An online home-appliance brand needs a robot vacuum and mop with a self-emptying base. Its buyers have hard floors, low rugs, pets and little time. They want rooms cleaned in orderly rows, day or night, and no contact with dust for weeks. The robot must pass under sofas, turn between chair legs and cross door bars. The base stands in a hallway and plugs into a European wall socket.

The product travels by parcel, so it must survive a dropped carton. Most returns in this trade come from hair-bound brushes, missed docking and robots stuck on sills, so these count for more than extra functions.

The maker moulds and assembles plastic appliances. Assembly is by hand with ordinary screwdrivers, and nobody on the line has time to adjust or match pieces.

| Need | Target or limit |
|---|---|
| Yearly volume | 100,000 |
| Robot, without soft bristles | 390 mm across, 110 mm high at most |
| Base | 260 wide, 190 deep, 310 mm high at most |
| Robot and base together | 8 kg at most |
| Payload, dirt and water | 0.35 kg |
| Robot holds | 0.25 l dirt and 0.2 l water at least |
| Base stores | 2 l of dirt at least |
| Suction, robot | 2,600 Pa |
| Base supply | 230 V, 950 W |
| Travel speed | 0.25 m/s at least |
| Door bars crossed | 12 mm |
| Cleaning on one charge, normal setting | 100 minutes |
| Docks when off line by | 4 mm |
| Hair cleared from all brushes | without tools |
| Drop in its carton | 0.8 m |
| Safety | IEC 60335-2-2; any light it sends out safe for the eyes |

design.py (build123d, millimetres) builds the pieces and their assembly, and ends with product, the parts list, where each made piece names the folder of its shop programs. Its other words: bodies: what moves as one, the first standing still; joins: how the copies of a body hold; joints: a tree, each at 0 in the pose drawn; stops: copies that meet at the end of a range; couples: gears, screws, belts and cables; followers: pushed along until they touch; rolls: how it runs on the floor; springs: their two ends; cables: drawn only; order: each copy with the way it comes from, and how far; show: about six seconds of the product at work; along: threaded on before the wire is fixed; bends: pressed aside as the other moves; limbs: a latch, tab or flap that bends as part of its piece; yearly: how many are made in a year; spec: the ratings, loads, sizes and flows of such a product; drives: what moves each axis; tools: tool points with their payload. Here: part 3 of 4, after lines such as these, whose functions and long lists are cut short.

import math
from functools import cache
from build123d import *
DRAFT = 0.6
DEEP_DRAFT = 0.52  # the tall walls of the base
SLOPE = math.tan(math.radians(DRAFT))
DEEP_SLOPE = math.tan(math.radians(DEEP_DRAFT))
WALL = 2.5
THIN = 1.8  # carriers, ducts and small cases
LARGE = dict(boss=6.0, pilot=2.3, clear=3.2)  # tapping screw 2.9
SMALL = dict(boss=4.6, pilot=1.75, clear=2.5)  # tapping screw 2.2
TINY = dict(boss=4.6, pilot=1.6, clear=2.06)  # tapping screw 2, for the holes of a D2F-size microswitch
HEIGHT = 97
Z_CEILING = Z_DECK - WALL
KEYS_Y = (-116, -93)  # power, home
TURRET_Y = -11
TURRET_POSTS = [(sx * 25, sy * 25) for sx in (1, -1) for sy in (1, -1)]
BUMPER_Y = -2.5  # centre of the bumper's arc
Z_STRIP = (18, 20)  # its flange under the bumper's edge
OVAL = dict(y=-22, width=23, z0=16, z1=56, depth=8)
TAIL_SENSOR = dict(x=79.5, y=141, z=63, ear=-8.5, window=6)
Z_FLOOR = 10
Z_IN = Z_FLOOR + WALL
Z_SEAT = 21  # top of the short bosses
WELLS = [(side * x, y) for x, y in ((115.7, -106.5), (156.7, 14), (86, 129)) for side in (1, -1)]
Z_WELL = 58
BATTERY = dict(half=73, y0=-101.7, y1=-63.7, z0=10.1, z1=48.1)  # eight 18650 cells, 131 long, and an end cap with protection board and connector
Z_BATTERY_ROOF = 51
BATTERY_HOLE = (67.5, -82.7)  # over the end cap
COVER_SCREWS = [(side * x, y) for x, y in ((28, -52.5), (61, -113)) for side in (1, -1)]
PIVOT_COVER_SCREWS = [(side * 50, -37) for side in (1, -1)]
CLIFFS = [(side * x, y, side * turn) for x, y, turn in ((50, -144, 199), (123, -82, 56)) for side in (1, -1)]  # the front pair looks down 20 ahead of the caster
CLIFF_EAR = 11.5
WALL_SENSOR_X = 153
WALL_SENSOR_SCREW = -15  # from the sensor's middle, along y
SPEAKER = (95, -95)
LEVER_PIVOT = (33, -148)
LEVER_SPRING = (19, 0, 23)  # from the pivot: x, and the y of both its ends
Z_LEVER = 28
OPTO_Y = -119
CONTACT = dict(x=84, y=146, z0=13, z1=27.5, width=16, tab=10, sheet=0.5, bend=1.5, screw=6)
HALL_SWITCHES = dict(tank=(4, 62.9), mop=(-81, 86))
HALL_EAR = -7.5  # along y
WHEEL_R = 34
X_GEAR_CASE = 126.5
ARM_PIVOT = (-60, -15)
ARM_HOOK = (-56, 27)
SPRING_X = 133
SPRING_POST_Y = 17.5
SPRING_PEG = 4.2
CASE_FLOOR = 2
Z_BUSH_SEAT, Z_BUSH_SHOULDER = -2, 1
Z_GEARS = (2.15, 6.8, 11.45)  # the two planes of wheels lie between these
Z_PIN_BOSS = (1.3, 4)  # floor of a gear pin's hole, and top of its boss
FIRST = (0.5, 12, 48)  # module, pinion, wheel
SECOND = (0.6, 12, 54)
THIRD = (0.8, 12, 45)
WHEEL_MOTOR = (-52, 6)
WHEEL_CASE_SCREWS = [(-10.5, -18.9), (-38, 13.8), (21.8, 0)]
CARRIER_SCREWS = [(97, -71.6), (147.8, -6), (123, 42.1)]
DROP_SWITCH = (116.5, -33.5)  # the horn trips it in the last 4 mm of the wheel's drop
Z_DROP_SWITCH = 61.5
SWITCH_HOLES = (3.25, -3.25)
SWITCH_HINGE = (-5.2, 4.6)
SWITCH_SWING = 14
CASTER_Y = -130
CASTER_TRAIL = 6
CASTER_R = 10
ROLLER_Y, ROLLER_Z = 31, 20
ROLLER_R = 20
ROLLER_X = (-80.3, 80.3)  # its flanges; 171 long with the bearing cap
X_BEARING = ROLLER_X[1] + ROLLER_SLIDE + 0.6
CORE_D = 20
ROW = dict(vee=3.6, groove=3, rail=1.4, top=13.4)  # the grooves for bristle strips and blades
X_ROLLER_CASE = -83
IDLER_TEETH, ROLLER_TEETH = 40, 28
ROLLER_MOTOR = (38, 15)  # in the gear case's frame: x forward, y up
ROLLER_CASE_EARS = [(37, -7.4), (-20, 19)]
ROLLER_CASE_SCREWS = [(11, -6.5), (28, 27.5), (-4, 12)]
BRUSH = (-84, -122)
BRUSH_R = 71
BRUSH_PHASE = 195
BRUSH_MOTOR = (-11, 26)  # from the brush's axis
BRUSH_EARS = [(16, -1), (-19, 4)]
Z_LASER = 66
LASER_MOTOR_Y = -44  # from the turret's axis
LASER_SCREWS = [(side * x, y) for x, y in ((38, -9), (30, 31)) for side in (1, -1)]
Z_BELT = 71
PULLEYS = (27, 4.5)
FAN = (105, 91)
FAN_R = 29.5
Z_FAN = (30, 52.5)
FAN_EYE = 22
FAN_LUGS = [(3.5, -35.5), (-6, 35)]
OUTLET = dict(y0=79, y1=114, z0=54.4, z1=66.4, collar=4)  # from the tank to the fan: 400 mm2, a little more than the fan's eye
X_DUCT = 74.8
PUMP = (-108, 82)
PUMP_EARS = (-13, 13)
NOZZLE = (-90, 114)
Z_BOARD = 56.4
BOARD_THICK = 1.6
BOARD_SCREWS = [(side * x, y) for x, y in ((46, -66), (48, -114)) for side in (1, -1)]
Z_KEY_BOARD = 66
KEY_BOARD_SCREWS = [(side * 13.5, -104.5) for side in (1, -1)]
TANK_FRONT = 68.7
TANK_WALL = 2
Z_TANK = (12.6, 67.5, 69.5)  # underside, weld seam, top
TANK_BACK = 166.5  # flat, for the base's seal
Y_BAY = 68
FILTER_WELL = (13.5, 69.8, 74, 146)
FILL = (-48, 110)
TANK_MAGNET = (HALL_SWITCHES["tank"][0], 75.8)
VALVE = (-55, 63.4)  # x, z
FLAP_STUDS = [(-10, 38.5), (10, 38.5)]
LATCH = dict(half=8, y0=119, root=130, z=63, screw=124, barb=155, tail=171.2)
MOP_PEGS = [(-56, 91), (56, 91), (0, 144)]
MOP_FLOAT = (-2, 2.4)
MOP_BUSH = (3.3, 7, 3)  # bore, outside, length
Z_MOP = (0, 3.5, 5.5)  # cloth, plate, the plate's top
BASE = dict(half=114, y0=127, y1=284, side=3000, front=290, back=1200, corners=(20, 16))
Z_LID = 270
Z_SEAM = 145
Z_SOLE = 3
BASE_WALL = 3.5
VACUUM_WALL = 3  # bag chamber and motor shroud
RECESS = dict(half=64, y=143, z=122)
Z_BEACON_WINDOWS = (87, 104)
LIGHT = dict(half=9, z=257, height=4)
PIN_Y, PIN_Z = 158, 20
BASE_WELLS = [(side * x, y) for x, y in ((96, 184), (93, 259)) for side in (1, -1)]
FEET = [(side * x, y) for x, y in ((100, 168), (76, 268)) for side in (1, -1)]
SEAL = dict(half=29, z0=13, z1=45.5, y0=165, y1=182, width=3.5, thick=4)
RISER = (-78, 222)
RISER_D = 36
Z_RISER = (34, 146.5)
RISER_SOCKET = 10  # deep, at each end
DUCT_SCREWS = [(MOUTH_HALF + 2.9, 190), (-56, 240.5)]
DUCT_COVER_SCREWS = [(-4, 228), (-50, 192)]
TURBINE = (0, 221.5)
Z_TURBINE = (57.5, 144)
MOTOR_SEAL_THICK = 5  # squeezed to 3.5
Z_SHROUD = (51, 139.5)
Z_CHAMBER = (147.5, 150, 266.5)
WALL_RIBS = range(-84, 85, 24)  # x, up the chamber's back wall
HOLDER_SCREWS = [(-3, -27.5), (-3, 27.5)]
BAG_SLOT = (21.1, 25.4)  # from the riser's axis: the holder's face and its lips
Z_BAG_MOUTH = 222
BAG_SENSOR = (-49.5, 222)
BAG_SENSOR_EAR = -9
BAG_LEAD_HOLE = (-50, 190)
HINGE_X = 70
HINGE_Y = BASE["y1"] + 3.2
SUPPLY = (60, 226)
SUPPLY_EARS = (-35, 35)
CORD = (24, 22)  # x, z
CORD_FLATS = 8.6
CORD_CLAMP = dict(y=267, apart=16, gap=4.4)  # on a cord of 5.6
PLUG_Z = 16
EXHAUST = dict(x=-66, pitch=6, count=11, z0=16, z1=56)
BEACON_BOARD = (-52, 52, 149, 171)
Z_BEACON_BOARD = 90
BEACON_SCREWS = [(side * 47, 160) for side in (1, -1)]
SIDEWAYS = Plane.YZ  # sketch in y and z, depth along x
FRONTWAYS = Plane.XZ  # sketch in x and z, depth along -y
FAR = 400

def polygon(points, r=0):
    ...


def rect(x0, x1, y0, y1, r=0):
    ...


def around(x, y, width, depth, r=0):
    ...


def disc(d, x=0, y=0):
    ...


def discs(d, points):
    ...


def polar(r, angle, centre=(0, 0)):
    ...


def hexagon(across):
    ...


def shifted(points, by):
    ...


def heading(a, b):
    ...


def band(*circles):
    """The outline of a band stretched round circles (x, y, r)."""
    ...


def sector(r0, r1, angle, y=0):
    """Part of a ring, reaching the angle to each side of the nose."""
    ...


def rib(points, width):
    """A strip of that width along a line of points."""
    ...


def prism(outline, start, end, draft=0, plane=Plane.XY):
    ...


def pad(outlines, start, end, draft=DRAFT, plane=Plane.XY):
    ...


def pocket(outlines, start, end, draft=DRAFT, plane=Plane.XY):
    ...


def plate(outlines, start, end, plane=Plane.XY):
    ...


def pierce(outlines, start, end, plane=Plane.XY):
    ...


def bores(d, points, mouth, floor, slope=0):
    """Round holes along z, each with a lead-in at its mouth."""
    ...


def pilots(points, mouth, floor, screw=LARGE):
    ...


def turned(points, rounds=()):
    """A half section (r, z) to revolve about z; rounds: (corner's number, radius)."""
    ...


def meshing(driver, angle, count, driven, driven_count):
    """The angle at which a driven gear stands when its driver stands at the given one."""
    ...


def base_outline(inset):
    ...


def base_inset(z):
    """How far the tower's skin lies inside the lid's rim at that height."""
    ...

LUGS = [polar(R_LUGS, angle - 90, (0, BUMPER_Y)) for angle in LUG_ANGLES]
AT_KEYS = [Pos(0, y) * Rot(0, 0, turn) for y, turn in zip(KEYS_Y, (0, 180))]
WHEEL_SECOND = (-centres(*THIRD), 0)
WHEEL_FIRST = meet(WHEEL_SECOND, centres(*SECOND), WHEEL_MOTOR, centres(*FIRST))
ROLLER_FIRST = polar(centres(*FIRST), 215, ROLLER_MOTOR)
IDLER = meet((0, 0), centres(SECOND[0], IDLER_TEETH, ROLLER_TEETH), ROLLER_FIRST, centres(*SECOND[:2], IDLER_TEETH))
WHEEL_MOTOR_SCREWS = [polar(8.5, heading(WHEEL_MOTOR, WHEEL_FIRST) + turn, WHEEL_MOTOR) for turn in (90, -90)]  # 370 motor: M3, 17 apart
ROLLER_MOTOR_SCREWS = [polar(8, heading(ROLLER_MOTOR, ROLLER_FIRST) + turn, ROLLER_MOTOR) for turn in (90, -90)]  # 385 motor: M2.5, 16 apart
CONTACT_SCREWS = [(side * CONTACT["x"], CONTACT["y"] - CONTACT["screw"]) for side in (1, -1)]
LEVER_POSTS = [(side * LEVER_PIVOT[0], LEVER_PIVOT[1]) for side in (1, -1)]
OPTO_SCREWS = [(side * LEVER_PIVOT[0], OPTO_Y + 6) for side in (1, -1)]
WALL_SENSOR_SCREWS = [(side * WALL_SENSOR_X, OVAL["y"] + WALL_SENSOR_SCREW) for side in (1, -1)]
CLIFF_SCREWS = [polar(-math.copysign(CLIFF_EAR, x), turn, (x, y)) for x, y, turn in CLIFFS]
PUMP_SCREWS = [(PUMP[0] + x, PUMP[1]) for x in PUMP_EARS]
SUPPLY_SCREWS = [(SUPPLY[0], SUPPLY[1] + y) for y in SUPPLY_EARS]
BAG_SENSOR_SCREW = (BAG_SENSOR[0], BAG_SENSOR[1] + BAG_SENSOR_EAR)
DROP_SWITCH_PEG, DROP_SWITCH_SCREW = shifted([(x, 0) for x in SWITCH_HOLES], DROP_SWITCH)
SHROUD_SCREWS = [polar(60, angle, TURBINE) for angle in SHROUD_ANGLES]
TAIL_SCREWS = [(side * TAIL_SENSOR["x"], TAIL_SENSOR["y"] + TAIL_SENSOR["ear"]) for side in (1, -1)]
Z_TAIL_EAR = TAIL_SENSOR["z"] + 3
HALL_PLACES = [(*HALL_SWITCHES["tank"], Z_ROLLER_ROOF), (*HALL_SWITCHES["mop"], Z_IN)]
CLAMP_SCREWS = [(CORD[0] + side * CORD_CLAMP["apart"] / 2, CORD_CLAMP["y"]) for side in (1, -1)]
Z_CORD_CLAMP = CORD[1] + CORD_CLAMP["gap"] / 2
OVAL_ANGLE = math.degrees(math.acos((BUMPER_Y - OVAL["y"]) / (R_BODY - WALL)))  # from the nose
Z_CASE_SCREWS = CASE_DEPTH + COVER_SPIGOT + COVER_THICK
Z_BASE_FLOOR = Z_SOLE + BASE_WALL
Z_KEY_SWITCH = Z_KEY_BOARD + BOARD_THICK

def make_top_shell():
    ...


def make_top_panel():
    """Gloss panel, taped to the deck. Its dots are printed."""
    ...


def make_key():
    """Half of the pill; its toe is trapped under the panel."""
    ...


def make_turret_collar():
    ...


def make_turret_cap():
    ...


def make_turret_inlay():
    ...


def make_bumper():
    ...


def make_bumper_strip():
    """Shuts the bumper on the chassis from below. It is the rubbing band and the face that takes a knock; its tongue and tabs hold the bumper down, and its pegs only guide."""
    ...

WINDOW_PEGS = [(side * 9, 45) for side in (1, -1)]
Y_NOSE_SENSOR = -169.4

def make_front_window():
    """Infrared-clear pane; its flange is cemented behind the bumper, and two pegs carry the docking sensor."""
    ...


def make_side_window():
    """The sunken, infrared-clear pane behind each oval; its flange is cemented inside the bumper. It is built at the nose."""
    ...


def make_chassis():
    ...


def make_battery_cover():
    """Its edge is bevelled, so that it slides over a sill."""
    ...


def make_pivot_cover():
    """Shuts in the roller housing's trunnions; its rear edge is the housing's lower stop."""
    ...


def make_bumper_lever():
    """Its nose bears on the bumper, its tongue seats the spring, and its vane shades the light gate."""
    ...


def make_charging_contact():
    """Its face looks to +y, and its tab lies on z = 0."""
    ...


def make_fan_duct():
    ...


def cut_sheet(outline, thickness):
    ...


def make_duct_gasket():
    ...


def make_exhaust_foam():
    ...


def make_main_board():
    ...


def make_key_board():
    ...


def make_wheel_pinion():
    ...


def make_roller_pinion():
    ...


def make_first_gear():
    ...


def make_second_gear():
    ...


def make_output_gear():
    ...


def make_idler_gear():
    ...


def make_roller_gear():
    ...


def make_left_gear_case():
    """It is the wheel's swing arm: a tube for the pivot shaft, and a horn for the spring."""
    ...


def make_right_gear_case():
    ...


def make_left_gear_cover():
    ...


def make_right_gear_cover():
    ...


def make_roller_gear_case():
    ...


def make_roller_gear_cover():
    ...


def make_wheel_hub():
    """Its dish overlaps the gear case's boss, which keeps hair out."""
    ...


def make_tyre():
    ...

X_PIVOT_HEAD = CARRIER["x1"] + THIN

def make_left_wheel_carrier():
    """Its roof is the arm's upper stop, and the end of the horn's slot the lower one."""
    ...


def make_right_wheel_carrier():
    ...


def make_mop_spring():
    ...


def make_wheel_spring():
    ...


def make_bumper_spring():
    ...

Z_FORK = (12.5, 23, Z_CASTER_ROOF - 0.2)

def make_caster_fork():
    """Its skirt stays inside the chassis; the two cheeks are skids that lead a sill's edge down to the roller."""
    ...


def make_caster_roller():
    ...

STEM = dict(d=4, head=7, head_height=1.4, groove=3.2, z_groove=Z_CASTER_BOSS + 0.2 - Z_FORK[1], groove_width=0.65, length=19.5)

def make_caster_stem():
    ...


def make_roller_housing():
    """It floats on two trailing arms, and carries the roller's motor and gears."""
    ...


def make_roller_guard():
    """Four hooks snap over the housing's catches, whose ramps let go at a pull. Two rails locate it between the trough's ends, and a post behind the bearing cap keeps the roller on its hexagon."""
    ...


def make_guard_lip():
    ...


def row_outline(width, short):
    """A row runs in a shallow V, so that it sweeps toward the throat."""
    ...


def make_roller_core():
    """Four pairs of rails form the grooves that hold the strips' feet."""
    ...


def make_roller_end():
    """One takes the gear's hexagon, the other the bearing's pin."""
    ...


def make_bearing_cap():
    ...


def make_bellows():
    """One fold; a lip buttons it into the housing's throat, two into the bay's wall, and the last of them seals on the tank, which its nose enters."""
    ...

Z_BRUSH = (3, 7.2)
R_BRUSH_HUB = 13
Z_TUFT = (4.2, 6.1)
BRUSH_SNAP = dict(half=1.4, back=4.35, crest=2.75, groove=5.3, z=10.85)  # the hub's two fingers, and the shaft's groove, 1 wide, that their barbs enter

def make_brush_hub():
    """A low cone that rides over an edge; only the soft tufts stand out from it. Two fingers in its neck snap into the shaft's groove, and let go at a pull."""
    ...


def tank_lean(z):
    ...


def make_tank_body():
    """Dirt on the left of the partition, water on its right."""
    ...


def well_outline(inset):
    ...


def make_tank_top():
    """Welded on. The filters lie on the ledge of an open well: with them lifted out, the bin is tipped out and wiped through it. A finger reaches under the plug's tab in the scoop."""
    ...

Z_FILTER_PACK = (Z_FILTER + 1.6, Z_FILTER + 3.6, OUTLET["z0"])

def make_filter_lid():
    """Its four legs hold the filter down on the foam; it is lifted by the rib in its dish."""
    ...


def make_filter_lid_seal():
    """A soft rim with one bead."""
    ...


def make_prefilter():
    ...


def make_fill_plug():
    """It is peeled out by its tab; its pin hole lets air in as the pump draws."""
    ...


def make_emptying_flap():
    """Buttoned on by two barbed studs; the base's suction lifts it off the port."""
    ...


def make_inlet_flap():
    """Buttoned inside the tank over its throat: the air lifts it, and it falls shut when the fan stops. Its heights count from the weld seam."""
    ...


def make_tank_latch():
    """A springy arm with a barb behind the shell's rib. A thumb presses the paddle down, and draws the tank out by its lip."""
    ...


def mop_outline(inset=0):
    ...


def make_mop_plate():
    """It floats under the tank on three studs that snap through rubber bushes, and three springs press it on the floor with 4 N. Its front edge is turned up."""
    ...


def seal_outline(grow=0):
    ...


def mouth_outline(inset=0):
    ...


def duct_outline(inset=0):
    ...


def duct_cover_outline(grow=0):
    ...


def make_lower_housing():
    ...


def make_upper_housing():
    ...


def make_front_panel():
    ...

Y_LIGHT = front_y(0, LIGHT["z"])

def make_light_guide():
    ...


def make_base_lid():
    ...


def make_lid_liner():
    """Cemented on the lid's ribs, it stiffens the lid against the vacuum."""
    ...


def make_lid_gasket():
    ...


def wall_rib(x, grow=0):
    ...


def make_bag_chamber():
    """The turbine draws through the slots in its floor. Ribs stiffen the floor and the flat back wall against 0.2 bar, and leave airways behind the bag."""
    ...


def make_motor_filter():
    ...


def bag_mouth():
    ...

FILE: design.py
@cache
def make_bag_holder():
    """The riser's elbow, with two rails for the bag's collar."""
    floor, top = Z_CHAMBER[1], Z_BAG_MOUTH + 22
    rails = rect(17.9, BAG_SLOT[1] + 3, -27.6, 27.6) - rect(*BAG_SLOT, -24.6, 24.6) - rect(24, 30, -20.5, 20.5)
    with BuildPart() as holder:
        pad(disc(RISER_D + 5), floor, top, DEEP_DRAFT)
        pad(rails, floor, top, DEEP_DRAFT)
        plate(band(*((x, y, 4.2) for x, y in HOLDER_SCREWS)), floor, floor + 2.5)
        pocket(disc(RISER_D - 0.4), floor, top - WALL, DEEP_DRAFT)
        pierce(discs(LARGE["clear"], HOLDER_SCREWS), floor, floor + 2.5)
        add(bag_mouth(), mode=Mode.SUBTRACT)
    return holder.part


@cache
def make_bag_gasket():
    """On the holder's face; the lips hold the bag's collar against it, and squeeze it by a third."""
    return cut_sheet(disc(40) - disc(30), 4)


@cache
def make_cord_clamp():
    """Two screws draw it down on its bosses, and pinch the cord's sheath on the saddle."""
    holes = shifted(CLAMP_SCREWS, (-CORD[0], -CORD_CLAMP["y"]))
    return cut_sheet(band(*((*hole, 3.6) for hole in holes)) - discs(LARGE["clear"], holes), 3)


def duct_mouth():
    return prism(seal_outline(-1.6), -SEAL["y1"] + 4, -SEAL["y1"] - 1.2, 0, FRONTWAYS)


@cache
def make_dust_duct():
    """From the inlet spout to the riser; the clear cover shuts it from below."""
    floor, roof = Z_BASE_FLOOR, Z_RISER[0]
    with BuildPart() as duct:
        pad(duct_outline(), floor, roof)
        pad(mouth_outline(), floor, SEAL["z1"] + 1.8)
        pad(disc(RISER_D + 4.8, *RISER), roof, roof + RISER_SOCKET)
        pad(discs(6.4, DUCT_SCREWS) + discs(6.4, DUCT_COVER_SCREWS), floor, floor + 10)
        pocket(duct_outline(WALL), floor, roof - WALL)
        pocket(mouth_outline(WALL), floor, SEAL["z1"] - 0.7)
        bores(RISER_D + 0.3, [RISER], roof + RISER_SOCKET, roof, SLOPE)
        pierce(disc(RISER_D - 4, *RISER), roof - WALL, roof)
        pilots(DUCT_SCREWS + DUCT_COVER_SCREWS, floor, floor + 8.2)
        add(duct_mouth(), mode=Mode.SUBTRACT)
    return duct.part


@cache
def make_duct_cover():
    with BuildPart() as cover:
        pad(duct_cover_outline(), Z_SOLE, Z_BASE_FLOOR, 1)
        pierce(discs(LARGE["clear"], DUCT_COVER_SCREWS), Z_SOLE, Z_BASE_FLOOR)
    return cover.part

@cache
def make_inlet_spout():
    face, shoulder = SEAL["y0"] + SEAL["thick"], SEAL["y1"] - WALL
    with BuildPart() as spout:
        pad(seal_outline(), -face, -shoulder, DRAFT, FRONTWAYS)
        plate(seal_outline(-1.66), -shoulder, -SEAL["y1"], FRONTWAYS)
        pocket(seal_outline(0.3 - SEAL["width"]), -face, -SEAL["y1"], DRAFT, FRONTWAYS)
    return spout.part


@cache
def make_inlet_seal():
    """Soft enough for the robot to squeeze it with a tenth of its pull."""
    return cut_sheet(seal_outline() - seal_outline(-SEAL["width"]), SEAL["thick"])


@cache
def make_motor_shroud():
    """It hangs under the bag chamber; the air leaves through its floor."""
    low, top = Z_SHROUD
    ears = shifted(SHROUD_SCREWS, (-TURBINE[0], -TURBINE[1]))
    with BuildPart() as shroud:
        revolve(turned([(0, low), (41.4, low), (42.3, 99), (54, 110.7), (54.5, top), (54.5 - VACUUM_WALL, top), (51, 112), (39.3, 100.3), (38.5, low + WALL), (0, low + WALL)]), Axis.Z)
        plate([band((x, y, 4.2), (x * 0.8, y * 0.8, 11)) - disc(105) for x, y in ears], top - WALL, top)
        pad(around(0, 0, 40, 40, 5) - around(0, 0, 36, 36, 3), low + WALL, low + 11)
        pierce(discs(LARGE["clear"], ears), top - WALL, top)
        pierce([Rot(0, 0, 90 * k) * sector(24, 36, 28) for k in range(4)], low, low + WALL)
    return shroud.part


@cache
def make_motor_mount():
    with BuildPart() as mount:
        pad(around(0, 0, 36.3, 36.3, 3), 9.5, 0)
        pocket(around(0, 0, 26, 26, 2), 9.5, Z_TURBINE[0] - Z_SHROUD[0] - WALL)
    return mount.part


@cache
def make_motor_seal():
    return cut_sheet(disc(74) - disc(62), MOTOR_SEAL_THICK)


@cache
def make_exhaust_filter():
    return cut_sheet(around(0, 0, 76, 52, 3), 8)


@cache
def make_beacon_pane():
    return cut_sheet(around(0, 0, 122, Z_BEACON_WINDOWS[1] - Z_BEACON_WINDOWS[0] + 5, 1), 1)


@cache
def make_beacon_board():
    return cut_sheet(rect(*BEACON_BOARD, 1.5) - discs(2.7, BEACON_SCREWS), BOARD_THICK)


# Bought parts

def spun(points):
    with BuildPart() as part:
        revolve(turned(points), Axis.Z)
    return part.part


def screw(d, length, head, height, point):
    with BuildPart() as part:
        revolve(turned([(0, -length), (d * (0.1 if point > 1 else 0.38), -length), (d / 2, point - length), (d / 2, 0), (head / 2, 0), (head / 2, 0.55 * height), (0.32 * head, height), (0, height)]), Axis.Z)
        pierce(around(0, 0, 0.5 * head, 0.12 * head) + around(0, 0, 0.12 * head, 0.5 * head), 0.4 * height, height)
    return part.part


def dowel(d, length):
    return spun([(0, 0), (0.4 * d, 0), (d / 2, 0.1 * d), (d / 2, length - 0.1 * d), (0.4 * d, length), (0, length)])


def ring(bore, outside, length):
    return cut_sheet(disc(outside) - disc(bore), length)


def make_e_clip():
    return cut_sheet(disc(7.3) - disc(STEM["groove"]) - rect(0, 5, -1.35, 1.35), 0.6)


def motor_can(d, length, boss, shaft, pitch, thread):
    plate(disc(d), -length, 0)
    plate(disc(boss), 0, 1.8)
    pierce(discs(thread, [(pitch / 2, 0), (-pitch / 2, 0)]), -4, 0)
    pierce(disc(shaft + 0.06), -length, 1.8)


def make_wheel_motor():
    with BuildPart() as motor:
        motor_can(24.4, 30.8, 6.2, 2, 17, 3)
        plate(disc(24) - disc(5), -32.4, -30.8)
        plate([around(side * 8.5, 0, 4, 11) for side in (1, -1)], -36.2, -32.4)
    return motor.part


def make_wheel_motor_shaft():
    return spun([(0, -35.6), (5, -35.6), (5, -33), (1, -33), (1, 6.6), (0, 6.6)])


def make_roller_motor():
    with BuildPart() as motor:
        motor_can(27.7, 38, 10, 2.3, 16, 2.5)
        plate([disc(9), *(around(0, side * 9, 3, 0.8) for side in (1, -1))], -41.5, -38)
    return motor.part


def make_roller_motor_shaft():
    return dowel(2.3, 44.4)


def make_brush_gearmotor():
    with BuildPart() as unit:
        plate(band((0, 0, 11.3), (*BRUSH_MOTOR, 12.6)), Z_IN + 0.3, 27)
        plate([band((*ear, 3.2), (ear[0] * 0.4, ear[1] * 0.9, 3.2)) for ear in BRUSH_EARS], Z_SEAT, Z_SEAT + 2)
        plate(disc(24, *BRUSH_MOTOR), 27, 53)
        pierce(disc(8.1), Z_IN, 25)
        pierce(discs(LARGE["clear"], BRUSH_EARS), Z_SEAT, Z_SEAT + 2)
    return unit.part


def make_brush_output():
    with BuildPart() as shaft:
        plate(disc(8), Z_IN, 24.9)
        plate(hexagon(6.05), Z_BRUSH[0] + 3.6, Z_IN)
        pierce(disc(9) - disc(BRUSH_SNAP["groove"]), BRUSH_SNAP["z"], BRUSH_SNAP["z"] + 1)
    return shaft.part


def make_tuft():
    with BuildPart() as tuft:
        plate(rect(4.7, R_BRUSH_HUB + 1, -1.48, 1.48), *Z_TUFT)
        loft([SIDEWAYS.offset(x).location * rect(-w, w, z0, z1) for x, w, z0, z1 in ((R_BRUSH_HUB + 1, 1.48, *Z_TUFT), (BRUSH_R, 4.6, 0, 1.6))], ruled=True)
    return tuft.part


def roller_row(thickness):
    """A strip with a foot for the core's groove."""
    with BuildPart() as row:
        plate(row_outline(ROW["groove"] - 0.16, 2.2), 6, ROW["top"])
        add(prism(row_outline(thickness, 2.2), ROW["top"], ROLLER_R + 1) & prism(disc(2 * ROLLER_R), -FAR, FAR, 0, SIDEWAYS))
        pierce(disc(CORE_D + 0.06), -FAR, FAR, SIDEWAYS)
    return row.part


def make_laser_base():
    with BuildPart() as base:
        plate(band((0, 0, 33), (0, LASER_MOTOR_Y, 14), *((x, y, 3.6) for x, y in LASER_SCREWS)), 0, 2)
        plate(disc(24, 0, LASER_MOTOR_Y), -12.5, 0)
        plate(disc(20) - disc(6), 2, 12)
        plate(around(-20, -14, 12, 4), -4, 0)
        pierce(discs(SMALL["clear"], LASER_SCREWS), 0, 2)
        pierce(disc(2.06, 0, LASER_MOTOR_Y), -10, 2)
    return base.part


def make_laser_head():
    z, r = Z_BELT - Z_LASER, PULLEYS[0]
    with BuildPart() as head:
        revolve(turned([(10.05, 2.3), (r + 1, 2.3), (r + 1, z - 1), (r, z - 1), (r, z + 1), (29, z + 1), (29, 26.5), (0, 26.5), (0, 12.1), (10.05, 12.1)]), Axis.Z)
        pierce([disc(7, -10, 19.5), disc(8, 10, 19.5)], 20, 30, FRONTWAYS)
    return head.part


def make_laser_pulley():
    z, r = Z_BELT - Z_LASER, PULLEYS[1]
    return spun([(0, -9.9), (1, -9.9), (1, 2.6), (r + 1, 2.6), (r + 1, z - 1), (r, z - 1), (r, z + 1), (r + 1, z + 1), (r + 1, z + 1.9), (0, z + 1.9)])


def make_laser_belt():
    loop = lambda grow: band((0, 0, PULLEYS[0] + grow), (0, LASER_MOTOR_Y, PULLEYS[1] + grow))
    return cut_sheet(loop(1.5) - loop(0), 1.5)


def make_fan_scroll():
    low, high = Z_FAN
    scroll = lambda inset: disc(2 * (FAN_R - inset)) + rect(0, 33 + inset, 0.1 + inset - FAN_R, -14 - inset)
    with BuildPart() as fan:
        plate(scroll(0), low, high)
        plate([band((x, y, 3.8), (x * 0.8, y * 0.8, 3.8)) for x, y in FAN_LUGS], high - 2, high)
        plate(disc(34), low - 14, low)
        pierce(scroll(1.5), low + 1.5, high - 1.5)
        pierce([disc(FAN_EYE), *discs(LARGE["clear"], FAN_LUGS)], high - 2, high)
        pierce(disc(3.06), low - 12, low + 1.5)
    return fan.part


def impeller(r, eye, low, high, blades):
    plate(disc(2 * r), low, low + 1.2)
    plate([rib([polar(eye + (r - 1 - eye) * share, 360 * k / blades - 45 * share) for share in (0, 0.35, 0.7, 1)], 1) for k in range(blades)], low + 1.2, high)


def make_fan_impeller():
    with BuildPart() as wheel:
        impeller(23, 9, Z_FAN[0] + 3, Z_FAN[1] - 3, 9)
        plate(disc(3), Z_FAN[0] - 11.9, Z_FAN[0] + 3)
    return wheel.part


def make_turbine():
    low, top = Z_TURBINE
    with BuildPart() as motor:
        plate(disc(100), top - 28, top)
        plate(around(0, 0, 62, 46, 8), low + 9, top - 28)
        plate(around(0, 0, 26, 26, 2), low, low + 9)
        pierce(disc(97), top - 25, top - 1.5)
        pierce(disc(36), top - 1.5, top)
        pierce([Rot(0, 0, 90 * k) * sector(39, 47, 32) for k in range(4)], top - 28, top - 25)
        pierce(disc(8.06), low + 3, top - 25)
        pierce(disc(37), low + 20, top - 34)
    return motor.part


def make_turbine_rotor():
    low, top = Z_TURBINE
    with BuildPart() as rotor:
        impeller(44, 16, top - 14, top - 3.5, 9)
        plate(disc(8), low + 3.1, top - 14)
        plate(disc(36), low + 21, top - 35)
    return rotor.part


def make_pump():
    with BuildPart() as pump:
        plate(around(0, 10, 15, 17, 2), 15, 29)
        plate(disc(13, 0, 22), 17, -2, FRONTWAYS)
        plate(band(*((x, 0, 3.2) for x in PUMP_EARS)), Z_SEAT, Z_SEAT + 2)
        plate([disc(3, x, 13) - disc(1.6, x, 13) for x in (-3.5, 3.5)], 29, 35)
        pierce([disc(LARGE["clear"], x, 0) for x in PUMP_EARS], Z_SEAT, Z_SEAT + 2)
    return pump.part


def make_battery():
    b = BATTERY
    with BuildPart() as pack:
        plate(rect(b["y0"], b["y1"], b["z0"], b["z1"], 8), -b["half"], b["half"], SIDEWAYS)
        pierce(around(*BATTERY_HOLE, 8, 16), b["z1"] - 4.5, b["z1"])
    return pack.part


def make_battery_socket():
    """The pack plugs on to it as it is pushed into its pocket."""
    under = Z_BATTERY_ROOF - WALL
    with BuildPart() as socket:
        plate(around(0, 0, 15, 5.8), BATTERY["z1"] - 4.5, under)
        plate(around(0, 0, 11.8, 5.8, 2), under, Z_BATTERY_ROOF + 2)
        pad(around(0, 0, 13, 2), Z_BATTERY_ROOF + 0.1, Z_BATTERY_ROOF + 2, 20)
    return socket.part


def make_cliff_sensor():
    with BuildPart() as sensor:
        plate(around(0, 0, 16, 7), 0, 11)
        plate(band((0, 0, 2.6), (-CLIFF_EAR, 0, 2.6)) - disc(SMALL["clear"], -CLIFF_EAR, 0), 5.6, 7.2)
        pierce(discs(4, [(-3.5, 0), (3.5, 0)]), 0, 2)
    return sensor.part


def make_wall_sensor():
    with BuildPart() as sensor:
        plate(around(0, 0, 10, 16, 1.5), Z_IN + 2.5, 54)
        plate(band((0, 0, 2.8), (0, WALL_SENSOR_SCREW, 2.8)), Z_SEAT, Z_SEAT + 1.6)
        for side in (1, -1):
            pierce([disc(7, 0, 28), disc(7, 0, 44)], side * 3, side * 5, SIDEWAYS)
        pierce(disc(SMALL["clear"], 0, WALL_SENSOR_SCREW), Z_SEAT, Z_SEAT + 1.6)
    return sensor.part


def make_nose_sensor():
    with BuildPart() as sensor:
        plate(around(0, WINDOW_PEGS[0][1], 28, 16, 1) - discs(2, WINDOW_PEGS), -1.6, 0, FRONTWAYS)
        plate(around(0, WINDOW_PEGS[0][1], 10, 6), -4.4, -1.6, FRONTWAYS)
    return sensor.part


def make_tail_sensor():
    """It looks back through a hole in the skirt; the robot reverses so that both see the base's beams alike."""
    ear = TAIL_SENSOR["ear"]
    with BuildPart() as sensor:
        plate(around(0, 0, 8, 8, 1), -4, 5)
        plate(disc(5), -5.3, -4, FRONTWAYS)
        plate(band((0, 0, 2.6), (0, ear, 2.6)) - disc(SMALL["clear"], 0, ear), 1.4, 3)
    return sensor.part


def make_hall_switch():
    with BuildPart() as switch:
        plate(around(0, 0, 8, 5), 0, 10)
        plate(band((0, -1, 2.6), (0, HALL_EAR, 2.6)) - disc(SMALL["clear"], 0, HALL_EAR), 5.6, 7.2)
    return switch.part


def make_cord_bush():
    """Its flats key it in the wall."""
    with BuildPart() as bush:
        revolve(turned([(2.8, -7), (4.5, -7), (5.6, -3.9), (4.95, -3.9), (4.95, 0), (7, 0), (7, 2), (4.2, 9), (2.8, 9)]), Axis.Z)
        pierce([rect(-8, 8, side * (CORD_FLATS / 2 - 0.05), side * 8) for side in (1, -1)], -7, 0)
    return bush.part


def make_dock_pin():
    tip, barb = CONTACT["y"] - PIN_Y, BASE_WALL + 0.1
    return spun([(0, tip), (2.5, tip), (2.5, -1.5), (4.5, -1.5), (4.5, 0), (3.05, 0), (3.05, barb), (3.5, barb), (2.8, barb + 3), (2.8, 9), (1, 9), (1, 14), (0, 14)])


def make_pivot_shaft():
    return spun([(0, -60), (1.1, -60), (1.5, -59.2), (1.5, 0), (2.5, 0), (2.5, 0.8), (0, 0.8)])


def make_mop_stud():
    """Its head passes the rubber bush at a pull, and otherwise ends the plate's drop."""
    foot, head = Z_MOP[1] + 1.2, Z_TANK[0] + MOP_BUSH[2] - MOP_FLOAT[0]
    return spun([(0, foot), (1.2, foot), (1.5, foot + 0.4), (1.5, head - 0.2), (2.2, head + 0.8), (2.2, head + 1.1), (1, head + 2.4), (0, head + 2.4)])


def make_water_valve():
    """Its flange takes the probe's push, and its bead the pull."""
    return spun([(1.4, -0.5), (4, -0.5), (4, 0), (3.2, 0), (3.2, TANK_WALL + 0.05), (3.7, TANK_WALL + 0.05), (3.2, 3.5), (3.2, 8), (1.4, 8)])


def make_riser():
    r, length = RISER_D / 2, Z_RISER[1] - Z_RISER[0]
    return spun([(r - 2, 0), (r, 0), (r, length - 2), (r - 1, length), (r - 2, length)])


def make_riser_seal():
    """Its flared mouth finds the pipe as the upper tower comes down."""
    r = RISER_D / 2
    return spun([(r + 1.6, 0), (r + 2.25, 0), (r + 2.25, RISER_SOCKET), (r - 0.25, RISER_SOCKET), (r - 0.25, 3.5)])


def make_light_gate():
    with BuildPart() as gate:
        plate(rect(-4, 4, -5, 1.5), -5, 5)
        plate(band((0, 0, 2.6), (0, 6, 2.6)), -5, -3.4)
        pierce(rect(-5, 5, -6, -0.5), -1.4, 1.4)
        pierce(disc(SMALL["clear"], 0, 6), -5, -3.4)
    return gate.part


def make_lever_switch():
    with BuildPart() as switch:
        plate(around(0, 0, 12.8, 6.5) - discs(TINY["clear"], [(x, 0) for x in SWITCH_HOLES]), -2.9, 2.9)
        for side in (1, -1):
            plate(around(SWITCH_HINGE[0], 4.4, 2.4, 2.8), side * 2.05, side * 2.9)
        plate(disc(0.8, *SWITCH_HINGE), -2.9, 2.9)
    return switch.part


def make_switch_lever():
    with BuildPart() as lever:
        plate(Pos(*SWITCH_HINGE) * Rot(0, 0, SWITCH_SWING) * (rect(0, 18, 0, 0.4) + disc(1.8) - disc(0.9)), -2, 2)
    return lever.part


def make_bag_sensor():
    with BuildPart() as sensor:
        plate(around(0, 0, 5, 10), 0, 6)
        plate(band((0, 0, 2.4), (0, BAG_SENSOR_EAR, 2.4)) - disc(SMALL["clear"], 0, BAG_SENSOR_EAR), 4, 5.6)
        pierce(discs(3, [(-2, 3), (2, 3)]), -2.5, -1.5, SIDEWAYS)
    return sensor.part


def make_key_switch():
    return cut_sheet(around(0, 0, 6, 6), 3.4) - prism(disc(3.5), 0.8, 4)


def make_bag():
    low, top = Z_CHAMBER[1] + 8.3, Z_CHAMBER[2] - 5
    x, y = RISER
    outline = lambda inset: base_outline(12 + inset) - rect(-FAR, x + 29 + inset, y - 34 - inset, FAR) - [wall_rib(at, 1 + inset) for at in WALL_RIBS]
    with BuildPart() as bag:
        plate(outline(0), low, top)
        pierce(outline(0.8), low + 0.8, top - 0.8)
        pierce(disc(32, y, Z_BAG_MOUTH), x + 20, x + 31, SIDEWAYS)
    return bag.part


def make_bag_collar():
    """A wedge: pushed down behind the holder's lips, it squeezes the gasket evenly."""
    (x, y), floor, top = RISER, Z_CHAMBER[1], Z_BAG_MOUTH + 26
    back, front, lean = x + BAG_SLOT[0] + 2.8, x + BAG_SLOT[1] - 0.04, (top - floor) * DEEP_SLOPE
    with BuildPart() as collar:
        plate(polygon([(back, floor), (front, floor), (front + lean, top), (back - lean, top)]), -y - 24.2, -y + 24.2, FRONTWAYS)
        plate(disc(35, y, Z_BAG_MOUTH), front, x + 29, SIDEWAYS)
        pierce(disc(32, y, Z_BAG_MOUTH), x + 20, x + 31, SIDEWAYS)
    return collar.part


def make_filter():
    """Its soft rim seals in the well, and it is lifted by its tab."""
    (x0, x1, y0, y1), (_, low, top) = FILTER_WELL, Z_FILTER_PACK
    with BuildPart() as pack:
        pad(well_outline(1.68 + (Z_TANK[2] - 3 - top) * SLOPE), top, low)
        plate(around((x0 + x1) / 2, y1 - 3.6, 16, 0.8), top, top + 9)
        pierce([rect(x, x + 2, y0 + 5, y1 - 5) for x in range(round(x0) + 7, round(x1) - 8, 4)], low + 1, top)
    return pack.part


def make_supply():
    with BuildPart() as supply:
        plate(around(0, 0, 44, 60, 3), Z_BASE_FLOOR + 1, 42)
        plate(band(*((0, y, 3.5) for y in SUPPLY_EARS)), Z_BASE_FLOOR + 9, Z_BASE_FLOOR + 11)
        pierce([disc(LARGE["clear"], 0, y) for y in SUPPLY_EARS], 0, 42)
    return supply.part


def make_plug():
    with BuildPart() as plug:
        plate(disc(36.5, 0, PLUG_Z) & rect(-FAR, FAR, 0, 2 * PLUG_Z), -18, 0, FRONTWAYS)
        pad(around(0, PLUG_Z, 30, 20, 6), 0, 20, 14, FRONTWAYS)
        plate(discs(4.8, [(-9.5, PLUG_Z), (9.5, PLUG_Z)]), -37, -18, FRONTWAYS)  # CEE 7/17: pins 19 apart
    return plug.part


# Where the copies stand

def facing(origin, way):
    return Plane(origin, z_dir=way).location


def on_top(points, z):
    return [Pos(x, y, z) for x, y in points]


def from_below(points, z):
    return [Pos(x, y, z) * Rot(180, 0, 0) for x, y in points]


def in_wheel_case(side, point=(0, 0), z=0, angle=0):
    """A place in the left (1) or right (-1) gear case."""
    frame = Plane((side * X_GEAR_CASE, 0, WHEEL_R), x_dir=(0, side, 0), z_dir=(side, 0, 0)).location
    return frame * Pos(side * point[0], point[1], z) * Rot(0, 0, angle if side > 0 else 180 - angle)


def in_roller_case(point=(0, 0), z=0, angle=0):
    return Plane((X_ROLLER_CASE, ROLLER_Y, ROLLER_Z), x_dir=(0, -1, 0), z_dir=(-1, 0, 0)).location * Pos(*point, z) * Rot(0, 0, angle)


SIDES = (1, -1)
NAMES = ("left", "right")
SECOND_ANGLE = meshing((0, 0), 0, THIRD[2], WHEEL_SECOND, THIRD[1])
FIRST_ANGLE = meshing(WHEEL_SECOND, SECOND_ANGLE, SECOND[2], WHEEL_FIRST, SECOND[1])
PINION_ANGLE = meshing(WHEEL_FIRST, FIRST_ANGLE, FIRST[2], WHEEL_MOTOR, FIRST[1])
IDLER_ANGLE = meshing((0, 0), 0, ROLLER_TEETH, IDLER, IDLER_TEETH)
ROLLER_FIRST_ANGLE = meshing(IDLER, IDLER_ANGLE, IDLER_TEETH, ROLLER_FIRST, SECOND[1])
ROLLER_PINION_ANGLE = meshing(ROLLER_FIRST, ROLLER_FIRST_ANGLE, FIRST[2], ROLLER_MOTOR, FIRST[1])
ROLLER_AXIS = Pos(0, ROLLER_Y, ROLLER_Z)
ROLLER_ENDS = [Plane((x, ROLLER_Y, ROLLER_Z), x_dir=(0, way, 0), z_dir=(way, 0, 0)).location for x, way in zip(ROLLER_X, SIDES)]
BEARING_SEAT = Plane((X_BEARING, ROLLER_Y, ROLLER_Z), x_dir=(0, 1, 0), z_dir=(1, 0, 0)).location
AT_BRUSH = Pos(*BRUSH) * Rot(0, 0, BRUSH_PHASE)
AT_LASER = Pos(0, TURRET_Y, Z_LASER)
AT_CASTER_AXLE = Pos(0, CASTER_Y + CASTER_TRAIL, CASTER_R) * Rot(0, 90, 0)
AT_DROP_SWITCHES = [Pos(side * DROP_SWITCH[0], DROP_SWITCH[1], Z_DROP_SWITCH + 2.9) * Rot(90 + 90 * side, 0, 90 - 90 * side) for side in SIDES]
Z_SPRING = WHEEL_R + ARM_HOOK[1]
Z_BEACON_PANE = sum(Z_BEACON_WINDOWS) / 2
Z_EXHAUST = (EXHAUST["z0"] + EXHAUST["z1"]) / 2
X_EXHAUST = EXHAUST["x"] + (EXHAUST["count"] * EXHAUST["pitch"] - 3) / 2
Y_BACK = BASE["y1"] - base_inset(Z_EXHAUST)
PLUG = (-62, 372)
Y_LAMP = BASE["y0"] + 6.8 + (Z_CHAMBER[2] - LIGHT["z"] - 3) * DEEP_SLOPE  # on the bag chamber's front
X_BAG_GASKET = RISER[0] + BAG_SLOT[0] - (Z_BAG_MOUTH - Z_CHAMBER[1]) * DEEP_SLOPE
Y_SPRING = (ARM_HOOK[0] + SPRING_PEG / 2, SPRING_POST_Y - SPRING_PEG / 2)
mirrored = lambda side, points: [(side * x, y) for x, y in points]

SCREWS = {  # for each size, the places by what they fasten
    "Screw 2.9x9.5": {
        "shell": from_below(WELLS, Z_WELL - WALL), "cover": from_below(COVER_SCREWS, Z_FLOOR + 1), "pivot cover": from_below(PIVOT_COVER_SCREWS, Z_FLOOR + 1),
        **{f"{name} carrier": from_below(mirrored(side, CARRIER_SCREWS), Z_FLOOR) for name, side in zip(NAMES, SIDES)},
        **{f"{name} wheel": [in_wheel_case(side, z=-15.5) * Rot(180, 0, 0)] for name, side in zip(NAMES, SIDES)},
        "gearmotor": on_top(shifted(BRUSH_EARS, BRUSH), Z_SEAT + 2), "pump": on_top(PUMP_SCREWS, Z_SEAT + 2), "fan": on_top(shifted(FAN_LUGS, FAN), Z_FAN[1] + THIN),
        "duct": from_below(DUCT_SCREWS + DUCT_COVER_SCREWS, Z_SOLE), "shroud": from_below(SHROUD_SCREWS, Z_SHROUD[1] - WALL),
        "holder": on_top(shifted(HOLDER_SCREWS, RISER), Z_CHAMBER[1] + 2.5), "supply": on_top(SUPPLY_SCREWS, Z_BASE_FLOOR + 11), "cord clamp": on_top(CLAMP_SCREWS, Z_CORD_CLAMP + 3)},
    "Screw 2.9x13": {"tower": from_below(BASE_WELLS, Z_SEAM - 2)},
    "Screw 2.2x6.5": {
        **{f"{name} case": [in_wheel_case(side, point, Z_CASE_SCREWS) for point in WHEEL_CASE_SCREWS] for name, side in zip(NAMES, SIDES)},
        "roller cover": [in_roller_case(point, Z_CASE_SCREWS) for point in ROLLER_CASE_SCREWS], "roller case": [in_roller_case(point, CASE_FLOOR) for point in ROLLER_CASE_EARS],
        "strip": from_below(LUGS, Z_STRIP[0]), "board": on_top(BOARD_SCREWS, Z_BOARD + BOARD_THICK),
        "key board": from_below(KEY_BOARD_SCREWS, Z_KEY_BOARD), "laser": on_top(shifted(LASER_SCREWS, (0, TURRET_Y)), Z_LASER + 2), "levers": on_top(LEVER_POSTS, Z_LEVER + 2.7),
        "gates": on_top(OPTO_SCREWS, Z_LEVER - 3.4), "wall sensors": on_top(WALL_SENSOR_SCREWS, Z_SEAT + 1.6), "contacts": on_top(CONTACT_SCREWS, CONTACT["z1"]),
        "cliff sensors": on_top(CLIFF_SCREWS, Z_IN + 7.2), "tail sensors": from_below(TAIL_SCREWS, Z_TAIL_EAR - 1.6), "hall switches": [Pos(x, y + HALL_EAR, z + 7.2) for x, y, z in HALL_PLACES],
        "latch": on_top([(0, LATCH["screw"])], LATCH["z"] + 2), "beacon": on_top(BEACON_SCREWS, Z_BEACON_BOARD + BOARD_THICK), "bag sensor": on_top([BAG_SENSOR_SCREW], Z_CHAMBER[1] + 5.6)},
    "Screw 2.2x13": {"turret": from_below(shifted(TURRET_POSTS, (0, TURRET_Y)), Z_CEILING)},
    "Screw 2x12": {f"{name} switch": on_top(mirrored(side, [DROP_SWITCH_SCREW]), Z_DROP_SWITCH + 5.8) for name, side in zip(NAMES, SIDES)},
    "Screw M3x5": {f"{name} motor": [in_wheel_case(side, point, CASE_FLOOR) for point in WHEEL_MOTOR_SCREWS] for name, side in zip(NAMES, SIDES)},
    "Screw M2.5x5": {"roller motor": [in_roller_case(point, CASE_FLOOR) for point in ROLLER_MOTOR_SCREWS]}}


def placed(name, piece):
    return [place * piece for places in SCREWS[name].values() for place in places]


def screws(*jobs):
    """The names of the screws that do these jobs."""
    return [f"{name}-{k}" for name, groups in SCREWS.items() for k, job in enumerate((job for job, places in groups.items() for _ in places), 1) if job in jobs]


if __name__ == "__main__":
    key, key_switch, key_plunger, lever, lever_switch, switch_lever = make_key(), make_key_switch(), dowel(3.4, 3.1), make_bumper_lever(), make_lever_switch(), make_switch_lever()
    wheel_motor, wheel_shaft, gear_pin, pivot_shaft, hinge_pin = make_wheel_motor(), make_wheel_motor_shaft(), dowel(2, 12), make_pivot_shaft(), dowel(2.5, 20)
    wheel_bush, washer, tuft, bristles, blade = ring(8, 11, 6), ring(2.7, 6, 0.5), make_tuft(), roller_row(2.8), roller_row(1.4)
    cliff_sensor, wall_sensor, light_gate, foot = make_cliff_sensor(), make_wall_sensor(), make_light_gate(), spun([(0, -3), (4.2, -3), (5, 0), (0, 0)])
    dock_pin, tail_sensor, hall_switch, magnet, mop_bush, mop_stud = make_dock_pin(), make_tail_sensor(), make_hall_switch(), cut_sheet(disc(6), 3), ring(*MOP_BUSH), make_mop_stud()
    probe = spun([(0.8, -10), (1.5, -10), (1.5, -3.6), (2.2, -3.6), (2.85, -2), (2.47, -2), (2.47, -0.1), (3.5, -0.1), (3.5, 0.6), (1.5, 0.6), (1.5, 6), (0.8, 6)])
    nozzle = spun([(0.6, -4), (1.7, -4), (2.35, -2.6), (1.97, -2.6), (1.97, 0), (3.5, 0), (3.5, 1.5), (1.5, 1.5), (1.5, 8.5), (0.6, 8.5)])
    assembly = Compound(children=[
        Location() * make_chassis(),  # Chassis-1
        Location() * make_top_shell(),  # Top shell-1
        Location() * make_top_panel(),  # Top panel-1
        *[at * key for at in AT_KEYS],  # Key
        Pos(0, 0, Z_KEY_BOARD) * make_key_board(),  # Key board-1
        *[Pos(0, y, Z_KEY_SWITCH) * key_switch for y in KEYS_Y],  # Key switch
        *[Pos(0, y, Z_KEY_SWITCH + 1.2) * key_plunger for y in KEYS_Y],  # Key plunger
        Pos(0, TURRET_Y) * make_turret_collar(),  # Turret collar-1
        Pos(0, TURRET_Y) * make_turret_cap(),  # Turret cap-1
        Pos(0, TURRET_Y, HEIGHT - 1.2) * make_turret_inlay(),  # Turret inlay-1
        Location() * make_bumper(),  # Bumper-1
        Location() * make_bumper_strip(),  # Bumper strip-1
        Location() * make_front_window(),  # Front window-1
        *[Pos(0, BUMPER_Y) * Rot(0, 0, side * OVAL_ANGLE) * Pos(0, -BUMPER_Y) * make_side_window() for side in SIDES],  # Side window
        Pos(0, Y_NOSE_SENSOR) * make_nose_sensor(),  # Docking sensor-1
        *[Pos(side * TAIL_SENSOR["x"], TAIL_SENSOR["y"], TAIL_SENSOR["z"]) * tail_sensor for side in SIDES],  # Tail sensor
        *[Pos(*place) * hall_switch for place in HALL_PLACES],  # Hall switch
        *[Pos(*post, Z_LEVER) * Rot(0, turn, 0) * lever for post, turn in zip(LEVER_POSTS, (0, 180))],  # Bumper lever
        *[facing((side * (LEVER_PIVOT[0] + LEVER_SPRING[0]), LEVER_PIVOT[1], Z_LEVER), (0, 1, 0)) * make_bumper_spring() for side in SIDES],  # Bumper spring
        *[Pos(*post, Z_LEVER + 2.2) * washer for post in LEVER_POSTS],  # Washer
        *[Pos(x, OPTO_Y, Z_LEVER) * light_gate for x, _ in LEVER_POSTS],  # Light gate
        *[Pos(x, y, Z_IN) * Rot(0, 0, turn + 180 * (x < 0)) * cliff_sensor for x, y, turn in CLIFFS],  # Cliff sensor
        *[Pos(side * WALL_SENSOR_X, OVAL["y"]) * wall_sensor for side in SIDES],  # Wall sensor
        Pos(*SPEAKER, Z_IN) * spun([(0, 0), (14, 0), (14, 2.5), (8, 3.5), (8, 5), (0, 5)]),  # Speaker-1
        *[Pos(side * CONTACT["x"], CONTACT["y"], CONTACT["z1"] - CONTACT["sheet"]) * make_charging_contact() for side in SIDES],  # Charging contact
        Location() * make_battery(),  # Battery-1
        Pos(*BATTERY_HOLE) * Rot(0, 0, 90) * make_battery_socket(),  # Battery socket-1
        Location() * make_battery_cover(),  # Battery cover-1
        Location() * make_pivot_cover(),  # Pivot cover-1
        Pos(0, 0, Z_BOARD) * make_main_board(),  # Main board-1
        AT_LASER * make_laser_base(),  # Laser base-1
        AT_LASER * make_laser_head(),  # Laser head-1
        AT_LASER * Pos(0, LASER_MOTOR_Y) * make_laser_pulley(),  # Laser pulley-1

        Pos(0, TURRET_Y, Z_BELT - 0.75) * make_laser_belt(),  # Laser belt-1
        Location() * make_left_wheel_carrier(),  # Left wheel carrier-1
        Location() * make_right_wheel_carrier(),  # Right wheel carrier-1
        in_wheel_case(1) * make_left_gear_case(),  # Left gear case-1
        in_wheel_case(-1, angle=180) * make_right_gear_case(),  # Right gear case-1
        in_wheel_case(1) * make_left_gear_cover(),  # Left gear cover-1
        in_wheel_case(-1, angle=180) * make_right_gear_cover(),  # Right gear cover-1
        *[in_wheel_case(side, WHEEL_MOTOR, 0, heading(*WHEEL_MOTOR_SCREWS)) * wheel_motor for side in SIDES],  # Wheel motor
        *[in_wheel_case(side, WHEEL_MOTOR) * wheel_shaft for side in SIDES],  # Wheel motor shaft
        *[in_wheel_case(side, WHEEL_MOTOR, Z_GEARS[0], PINION_ANGLE) * make_wheel_pinion() for side in SIDES],  # Wheel pinion
        *[in_wheel_case(side, WHEEL_FIRST, 0, FIRST_ANGLE) * make_first_gear() for side in SIDES],  # First gear
        in_roller_case(ROLLER_FIRST, 0, ROLLER_FIRST_ANGLE) * make_first_gear(),  # First gear-3
        *[in_wheel_case(side, WHEEL_SECOND, 0, SECOND_ANGLE) * make_second_gear() for side in SIDES],  # Second gear
        *[in_wheel_case(side) * make_output_gear() for side in SIDES],  # Output gear
        *[in_wheel_case(side, point, Z_PIN_BOSS[0]) * gear_pin for side in SIDES for point in (WHEEL_FIRST, WHEEL_SECOND)],  # Gear pin
        *[in_roller_case(point, Z_PIN_BOSS[0]) * gear_pin for point in (ROLLER_FIRST, IDLER)],  # Gear pin
        *[in_wheel_case(side, z=Z_BUSH_SHOULDER - 6) * wheel_bush for side in SIDES],  # Wheel bush
        *[in_wheel_case(side) * make_wheel_hub() for side in SIDES],  # Wheel hub
        *[in_wheel_case(side) * make_tyre() for side in SIDES],  # Tyre
        *[in_wheel_case(side, ARM_PIVOT, X_PIVOT_HEAD - X_GEAR_CASE) * pivot_shaft for side in SIDES],  # Pivot shaft
        *[facing((side * SPRING_X, Y_SPRING[0], Z_SPRING), (0, 1, 0)) * make_wheel_spring() for side in SIDES],  # Wheel spring
        *[place * lever_switch for place in AT_DROP_SWITCHES],  # Lever switch
        *[place * switch_lever for place in AT_DROP_SWITCHES],  # Switch lever
        Pos(0, CASTER_Y) * make_caster_fork(),  # Caster fork-1
        Pos(0, CASTER_Y, Z_FORK[1]) * make_caster_stem(),  # Caster stem-1
        Pos(0, CASTER_Y, Z_FORK[1] + STEM["z_groove"] + 0.02) * make_e_clip(),  # E-clip-1
        AT_CASTER_AXLE * make_caster_roller(),  # Caster roller-1
        AT_CASTER_AXLE * Pos(0, 0, -11) * dowel(3, 22),  # Caster axle-1
        Location() * make_roller_housing(),  # Roller housing-1
        Location() * make_roller_guard(),  # Roller guard-1
        Pos(0, ROLLER_Y + 17.75, 2.7) * FRONTWAYS.location * make_guard_lip(),  # Guard lip-1
        Location() * make_bellows(),  # Bellows-1
        in_roller_case() * make_roller_gear_case(),  # Roller gear case-1
        in_roller_case() * make_roller_gear_cover(),  # Roller gear cover-1
        in_roller_case(ROLLER_MOTOR, 0, heading(*ROLLER_MOTOR_SCREWS)) * make_roller_motor(),  # Roller motor-1
        in_roller_case(ROLLER_MOTOR, -37.8) * make_roller_motor_shaft(),  # Roller motor shaft-1
        in_roller_case(ROLLER_MOTOR, Z_GEARS[0], ROLLER_PINION_ANGLE) * make_roller_pinion(),  # Roller pinion-1
        in_roller_case(IDLER, 0, IDLER_ANGLE) * make_idler_gear(),  # Idler gear-1
        in_roller_case() * make_roller_gear(),  # Roller gear-1
        in_roller_case(z=Z_BUSH_SHOULDER - 3) * ring(8, 11, 3),  # Roller bush-1
        ROLLER_AXIS * make_roller_core(),  # Roller core-1
        *[place * make_roller_end() for place in ROLLER_ENDS],  # Roller end
        *[ROLLER_AXIS * Rot(turn, 0, 0) * bristles for turn in (0, 180)],  # Bristle row
        *[ROLLER_AXIS * Rot(turn, 0, 0) * blade for turn in (90, 270)],  # Roller blade
        BEARING_SEAT * Pos(0, 0, -16.5) * dowel(3, 20),  # Roller pin-1
        BEARING_SEAT * ring(3, 4.3, 3),  # Bearing inner ring-1
        BEARING_SEAT * ring(4.4, 7, 3),  # Bearing outer ring-1
        BEARING_SEAT * make_bearing_cap(),  # Bearing cap-1
        Pos(*BRUSH) * make_brush_gearmotor(),  # Brush gearmotor-1
        AT_BRUSH * make_brush_output(),  # Brush output-1
        AT_BRUSH * make_brush_hub(),  # Brush hub-1
        *[AT_BRUSH * Rot(0, 0, 120 * k) * tuft for k in range(3)],  # Tuft
        Pos(*FAN) * make_fan_scroll(),  # Fan scroll-1
        Pos(*FAN) * make_fan_impeller(),  # Fan impeller-1
        Location() * make_fan_duct(),  # Fan duct-1
        Pos(X_DUCT - 4, (OUTLET["y0"] + OUTLET["y1"]) / 2, (OUTLET["z0"] + OUTLET["z1"]) / 2) * SIDEWAYS.location * make_duct_gasket(),  # Duct gasket-1
        Pos(FAN[0] + 33, FAN[1] - 19.6, sum(Z_FAN) / 2) * SIDEWAYS.location * make_exhaust_foam(),  # Exhaust foam-1
        Pos(*PUMP) * make_pump(),  # Pump-1
        facing((VALVE[0], Y_BAY - 0.4, VALVE[1]), (0, 1, 0)) * probe,  # Water probe-1
        Pos(*NOZZLE, Z_IN) * nozzle,  # Nozzle-1
        Location() * make_tank_body(),  # Tank body-1
        Location() * make_tank_top(),  # Tank top-1
        Location() * make_filter_lid(),  # Filter lid-1
        Location() * make_filter_lid_seal(),  # Filter lid seal-1
        Pos(0, 0, Z_FILTER_PACK[0]) * make_prefilter(),  # Prefilter-1
        Location() * make_filter(),  # Filter-1
        Pos(*FILL, Z_TANK[1]) * make_fill_plug(),  # Fill plug-1
        facing((VALVE[0], TANK_FRONT + tank_lean(VALVE[1]), VALVE[1]), (0, 1, 0)) * make_water_valve(),  # Water valve-1
        Pos(0, TANK_BACK - tank_lean(FLAP_STUDS[0][1])) * make_emptying_flap(),  # Emptying flap-1
        Pos(0, TANK_FRONT + TANK_WALL, Z_TANK[1]) * Rot(DRAFT, 0, 0) * make_inlet_flap(),  # Inlet flap-1
        Location() * make_tank_latch(),  # Tank latch-1
        Pos(*TANK_MAGNET, Z_TANK[2] - 3) * magnet,  # Magnet-1
        Pos(*HALL_SWITCHES["mop"], Z_MOP[2] - 1) * magnet,  # Magnet-2
        *[Pos(*peg, Z_TANK[0]) * mop_bush for peg in MOP_PEGS],  # Mop bush
        *[Pos(*peg) * mop_stud for peg in MOP_PEGS],  # Mop stud
        *[Pos(*peg, Z_MOP[2]) * make_mop_spring() for peg in MOP_PEGS],  # Mop spring
        Location() * make_mop_plate(),  # Mop plate-1
        Pos(0, 0, Z_MOP[0]) * cut_sheet(mop_outline(0.5), Z_MOP[1] - Z_MOP[0]),  # Mop cloth-1
        Location() * make_lower_housing(),  # Lower housing-1
        Location() * make_upper_housing(),  # Upper housing-1
        Location() * make_front_panel(),  # Front panel-1
        Pos(0, Y_LIGHT) * make_light_guide(),  # Light guide-1
        Pos(0, Y_LAMP, LIGHT["z"]) * FRONTWAYS.location * cut_sheet(around(0, 0, 18, 6), 2),  # Status lamp-1
        Location() * make_base_lid(),  # Base lid-1
        *[facing((side * (HINGE_X - 10), HINGE_Y, Z_LID), (side, 0, 0)) * hinge_pin for side in SIDES],  # Hinge pin
        Pos(0, 0, Z_LID - 0.5) * make_lid_liner(),  # Lid liner-1
        Pos(0, 0, Z_CHAMBER[2]) * make_lid_gasket(),  # Lid gasket-1
        Location() * make_bag_chamber(),  # Bag chamber-1
        Pos(*RISER) * make_bag_holder(),  # Bag holder-1
        Pos(X_BAG_GASKET, RISER[1], Z_BAG_MOUTH) * Rot(0, -DEEP_DRAFT, 0) * SIDEWAYS.location * make_bag_gasket(),  # Bag gasket-1
        Pos(*BAG_SENSOR, Z_CHAMBER[1]) * make_bag_sensor(),  # Bag sensor-1
        Pos(*BAG_LEAD_HOLE, Z_CHAMBER[0]) * spun([(0.95, -1), (3.5, -1), (3.5, 0), (2.55, 0), (2.55, WALL), (0.95, WALL)]),  # Lead grommet-1
        Location() * make_bag(),  # Bag-1
        Location() * make_bag_collar(),  # Bag collar-1
        Pos(*TURBINE, Z_CHAMBER[1]) * make_motor_filter(),  # Motor filter-1
        Pos(*TURBINE, (Z_CHAMBER[0] + Z_TURBINE[1] - MOTOR_SEAL_THICK) / 2) * make_motor_seal(),  # Motor seal-1
        Pos(*TURBINE) * make_turbine(),  # Turbine-1
        Pos(*TURBINE) * make_turbine_rotor(),  # Turbine rotor-1
        Pos(*TURBINE, Z_SHROUD[0] + WALL) * make_motor_mount(),  # Motor mount-1
        Pos(*TURBINE) * make_motor_shroud(),  # Motor shroud-1
        Pos(*RISER, Z_RISER[0]) * make_riser(),  # Riser-1
        Pos(*RISER, Z_CHAMBER[0] - RISER_SOCKET) * make_riser_seal(),  # Riser seal-1
        Location() * make_dust_duct(),  # Dust duct-1
        Location() * make_duct_cover(),  # Duct cover-1
        Location() * make_inlet_spout(),  # Inlet spout-1
        Pos(0, SEAL["y0"] + SEAL["thick"]) * FRONTWAYS.location * make_inlet_seal(),  # Inlet seal-1
        Pos(X_EXHAUST, Y_BACK - BASE_WALL - 0.3, Z_EXHAUST) * FRONTWAYS.location * make_exhaust_filter(),  # Exhaust filter-1
        Pos(0, RECESS["y"] + BASE_WALL - Z_BEACON_PANE * DEEP_SLOPE + 1.02, Z_BEACON_PANE) * Rot(DEEP_DRAFT, 0, 0) * FRONTWAYS.location * make_beacon_pane(),  # Beacon pane-1
        Pos(0, 0, Z_BEACON_BOARD) * make_beacon_board(),  # Beacon board-1
        *[facing((side * CONTACT["x"], PIN_Y, PIN_Z), (0, 1, 0)) * dock_pin for side in SIDES],  # Dock pin
        Pos(*SUPPLY) * make_supply(),  # Supply-1
        Pos(CORD[0], Y_BACK - 0.15, CORD[1]) * Rot(-90, 0, 0) * make_cord_bush(),  # Cord bush-1
        Pos(CORD[0], CORD_CLAMP["y"], Z_CORD_CLAMP) * make_cord_clamp(),  # Cord clamp-1
        Pos(*PLUG) * Rot(0, 0, 45) * make_plug(),  # Plug-1
        *[Pos(*point, Z_SOLE) * foot for point in FEET],  # Foot
        *placed("Screw 2.9x9.5", screw(2.9, 9.5, 5.5, 2.4, 2.3)),  # Screw 2.9x9.5
        *placed("Screw 2.9x13", screw(2.9, 13, 5.5, 2.4, 2.3)),  # Screw 2.9x13
        *placed("Screw 2.2x6.5", screw(2.2, 6.5, 4.2, 1.8, 1.76)),  # Screw 2.2x6.5
        *placed("Screw 2.2x13", screw(2.2, 13, 4.2, 1.8, 1.76)),  # Screw 2.2x13
        *placed("Screw 2x12", screw(2, 12, 3.8, 1.66, 1.6)),  # Screw 2x12
        *placed("Screw M3x5", screw(3, 5, 5.6, 2.4, 0.36)),  # Screw M3x5
        *placed("Screw M2.5x5", screw(2.5, 5, 5, 2.1, 0.3)),  # Screw M2.5x5
    ])
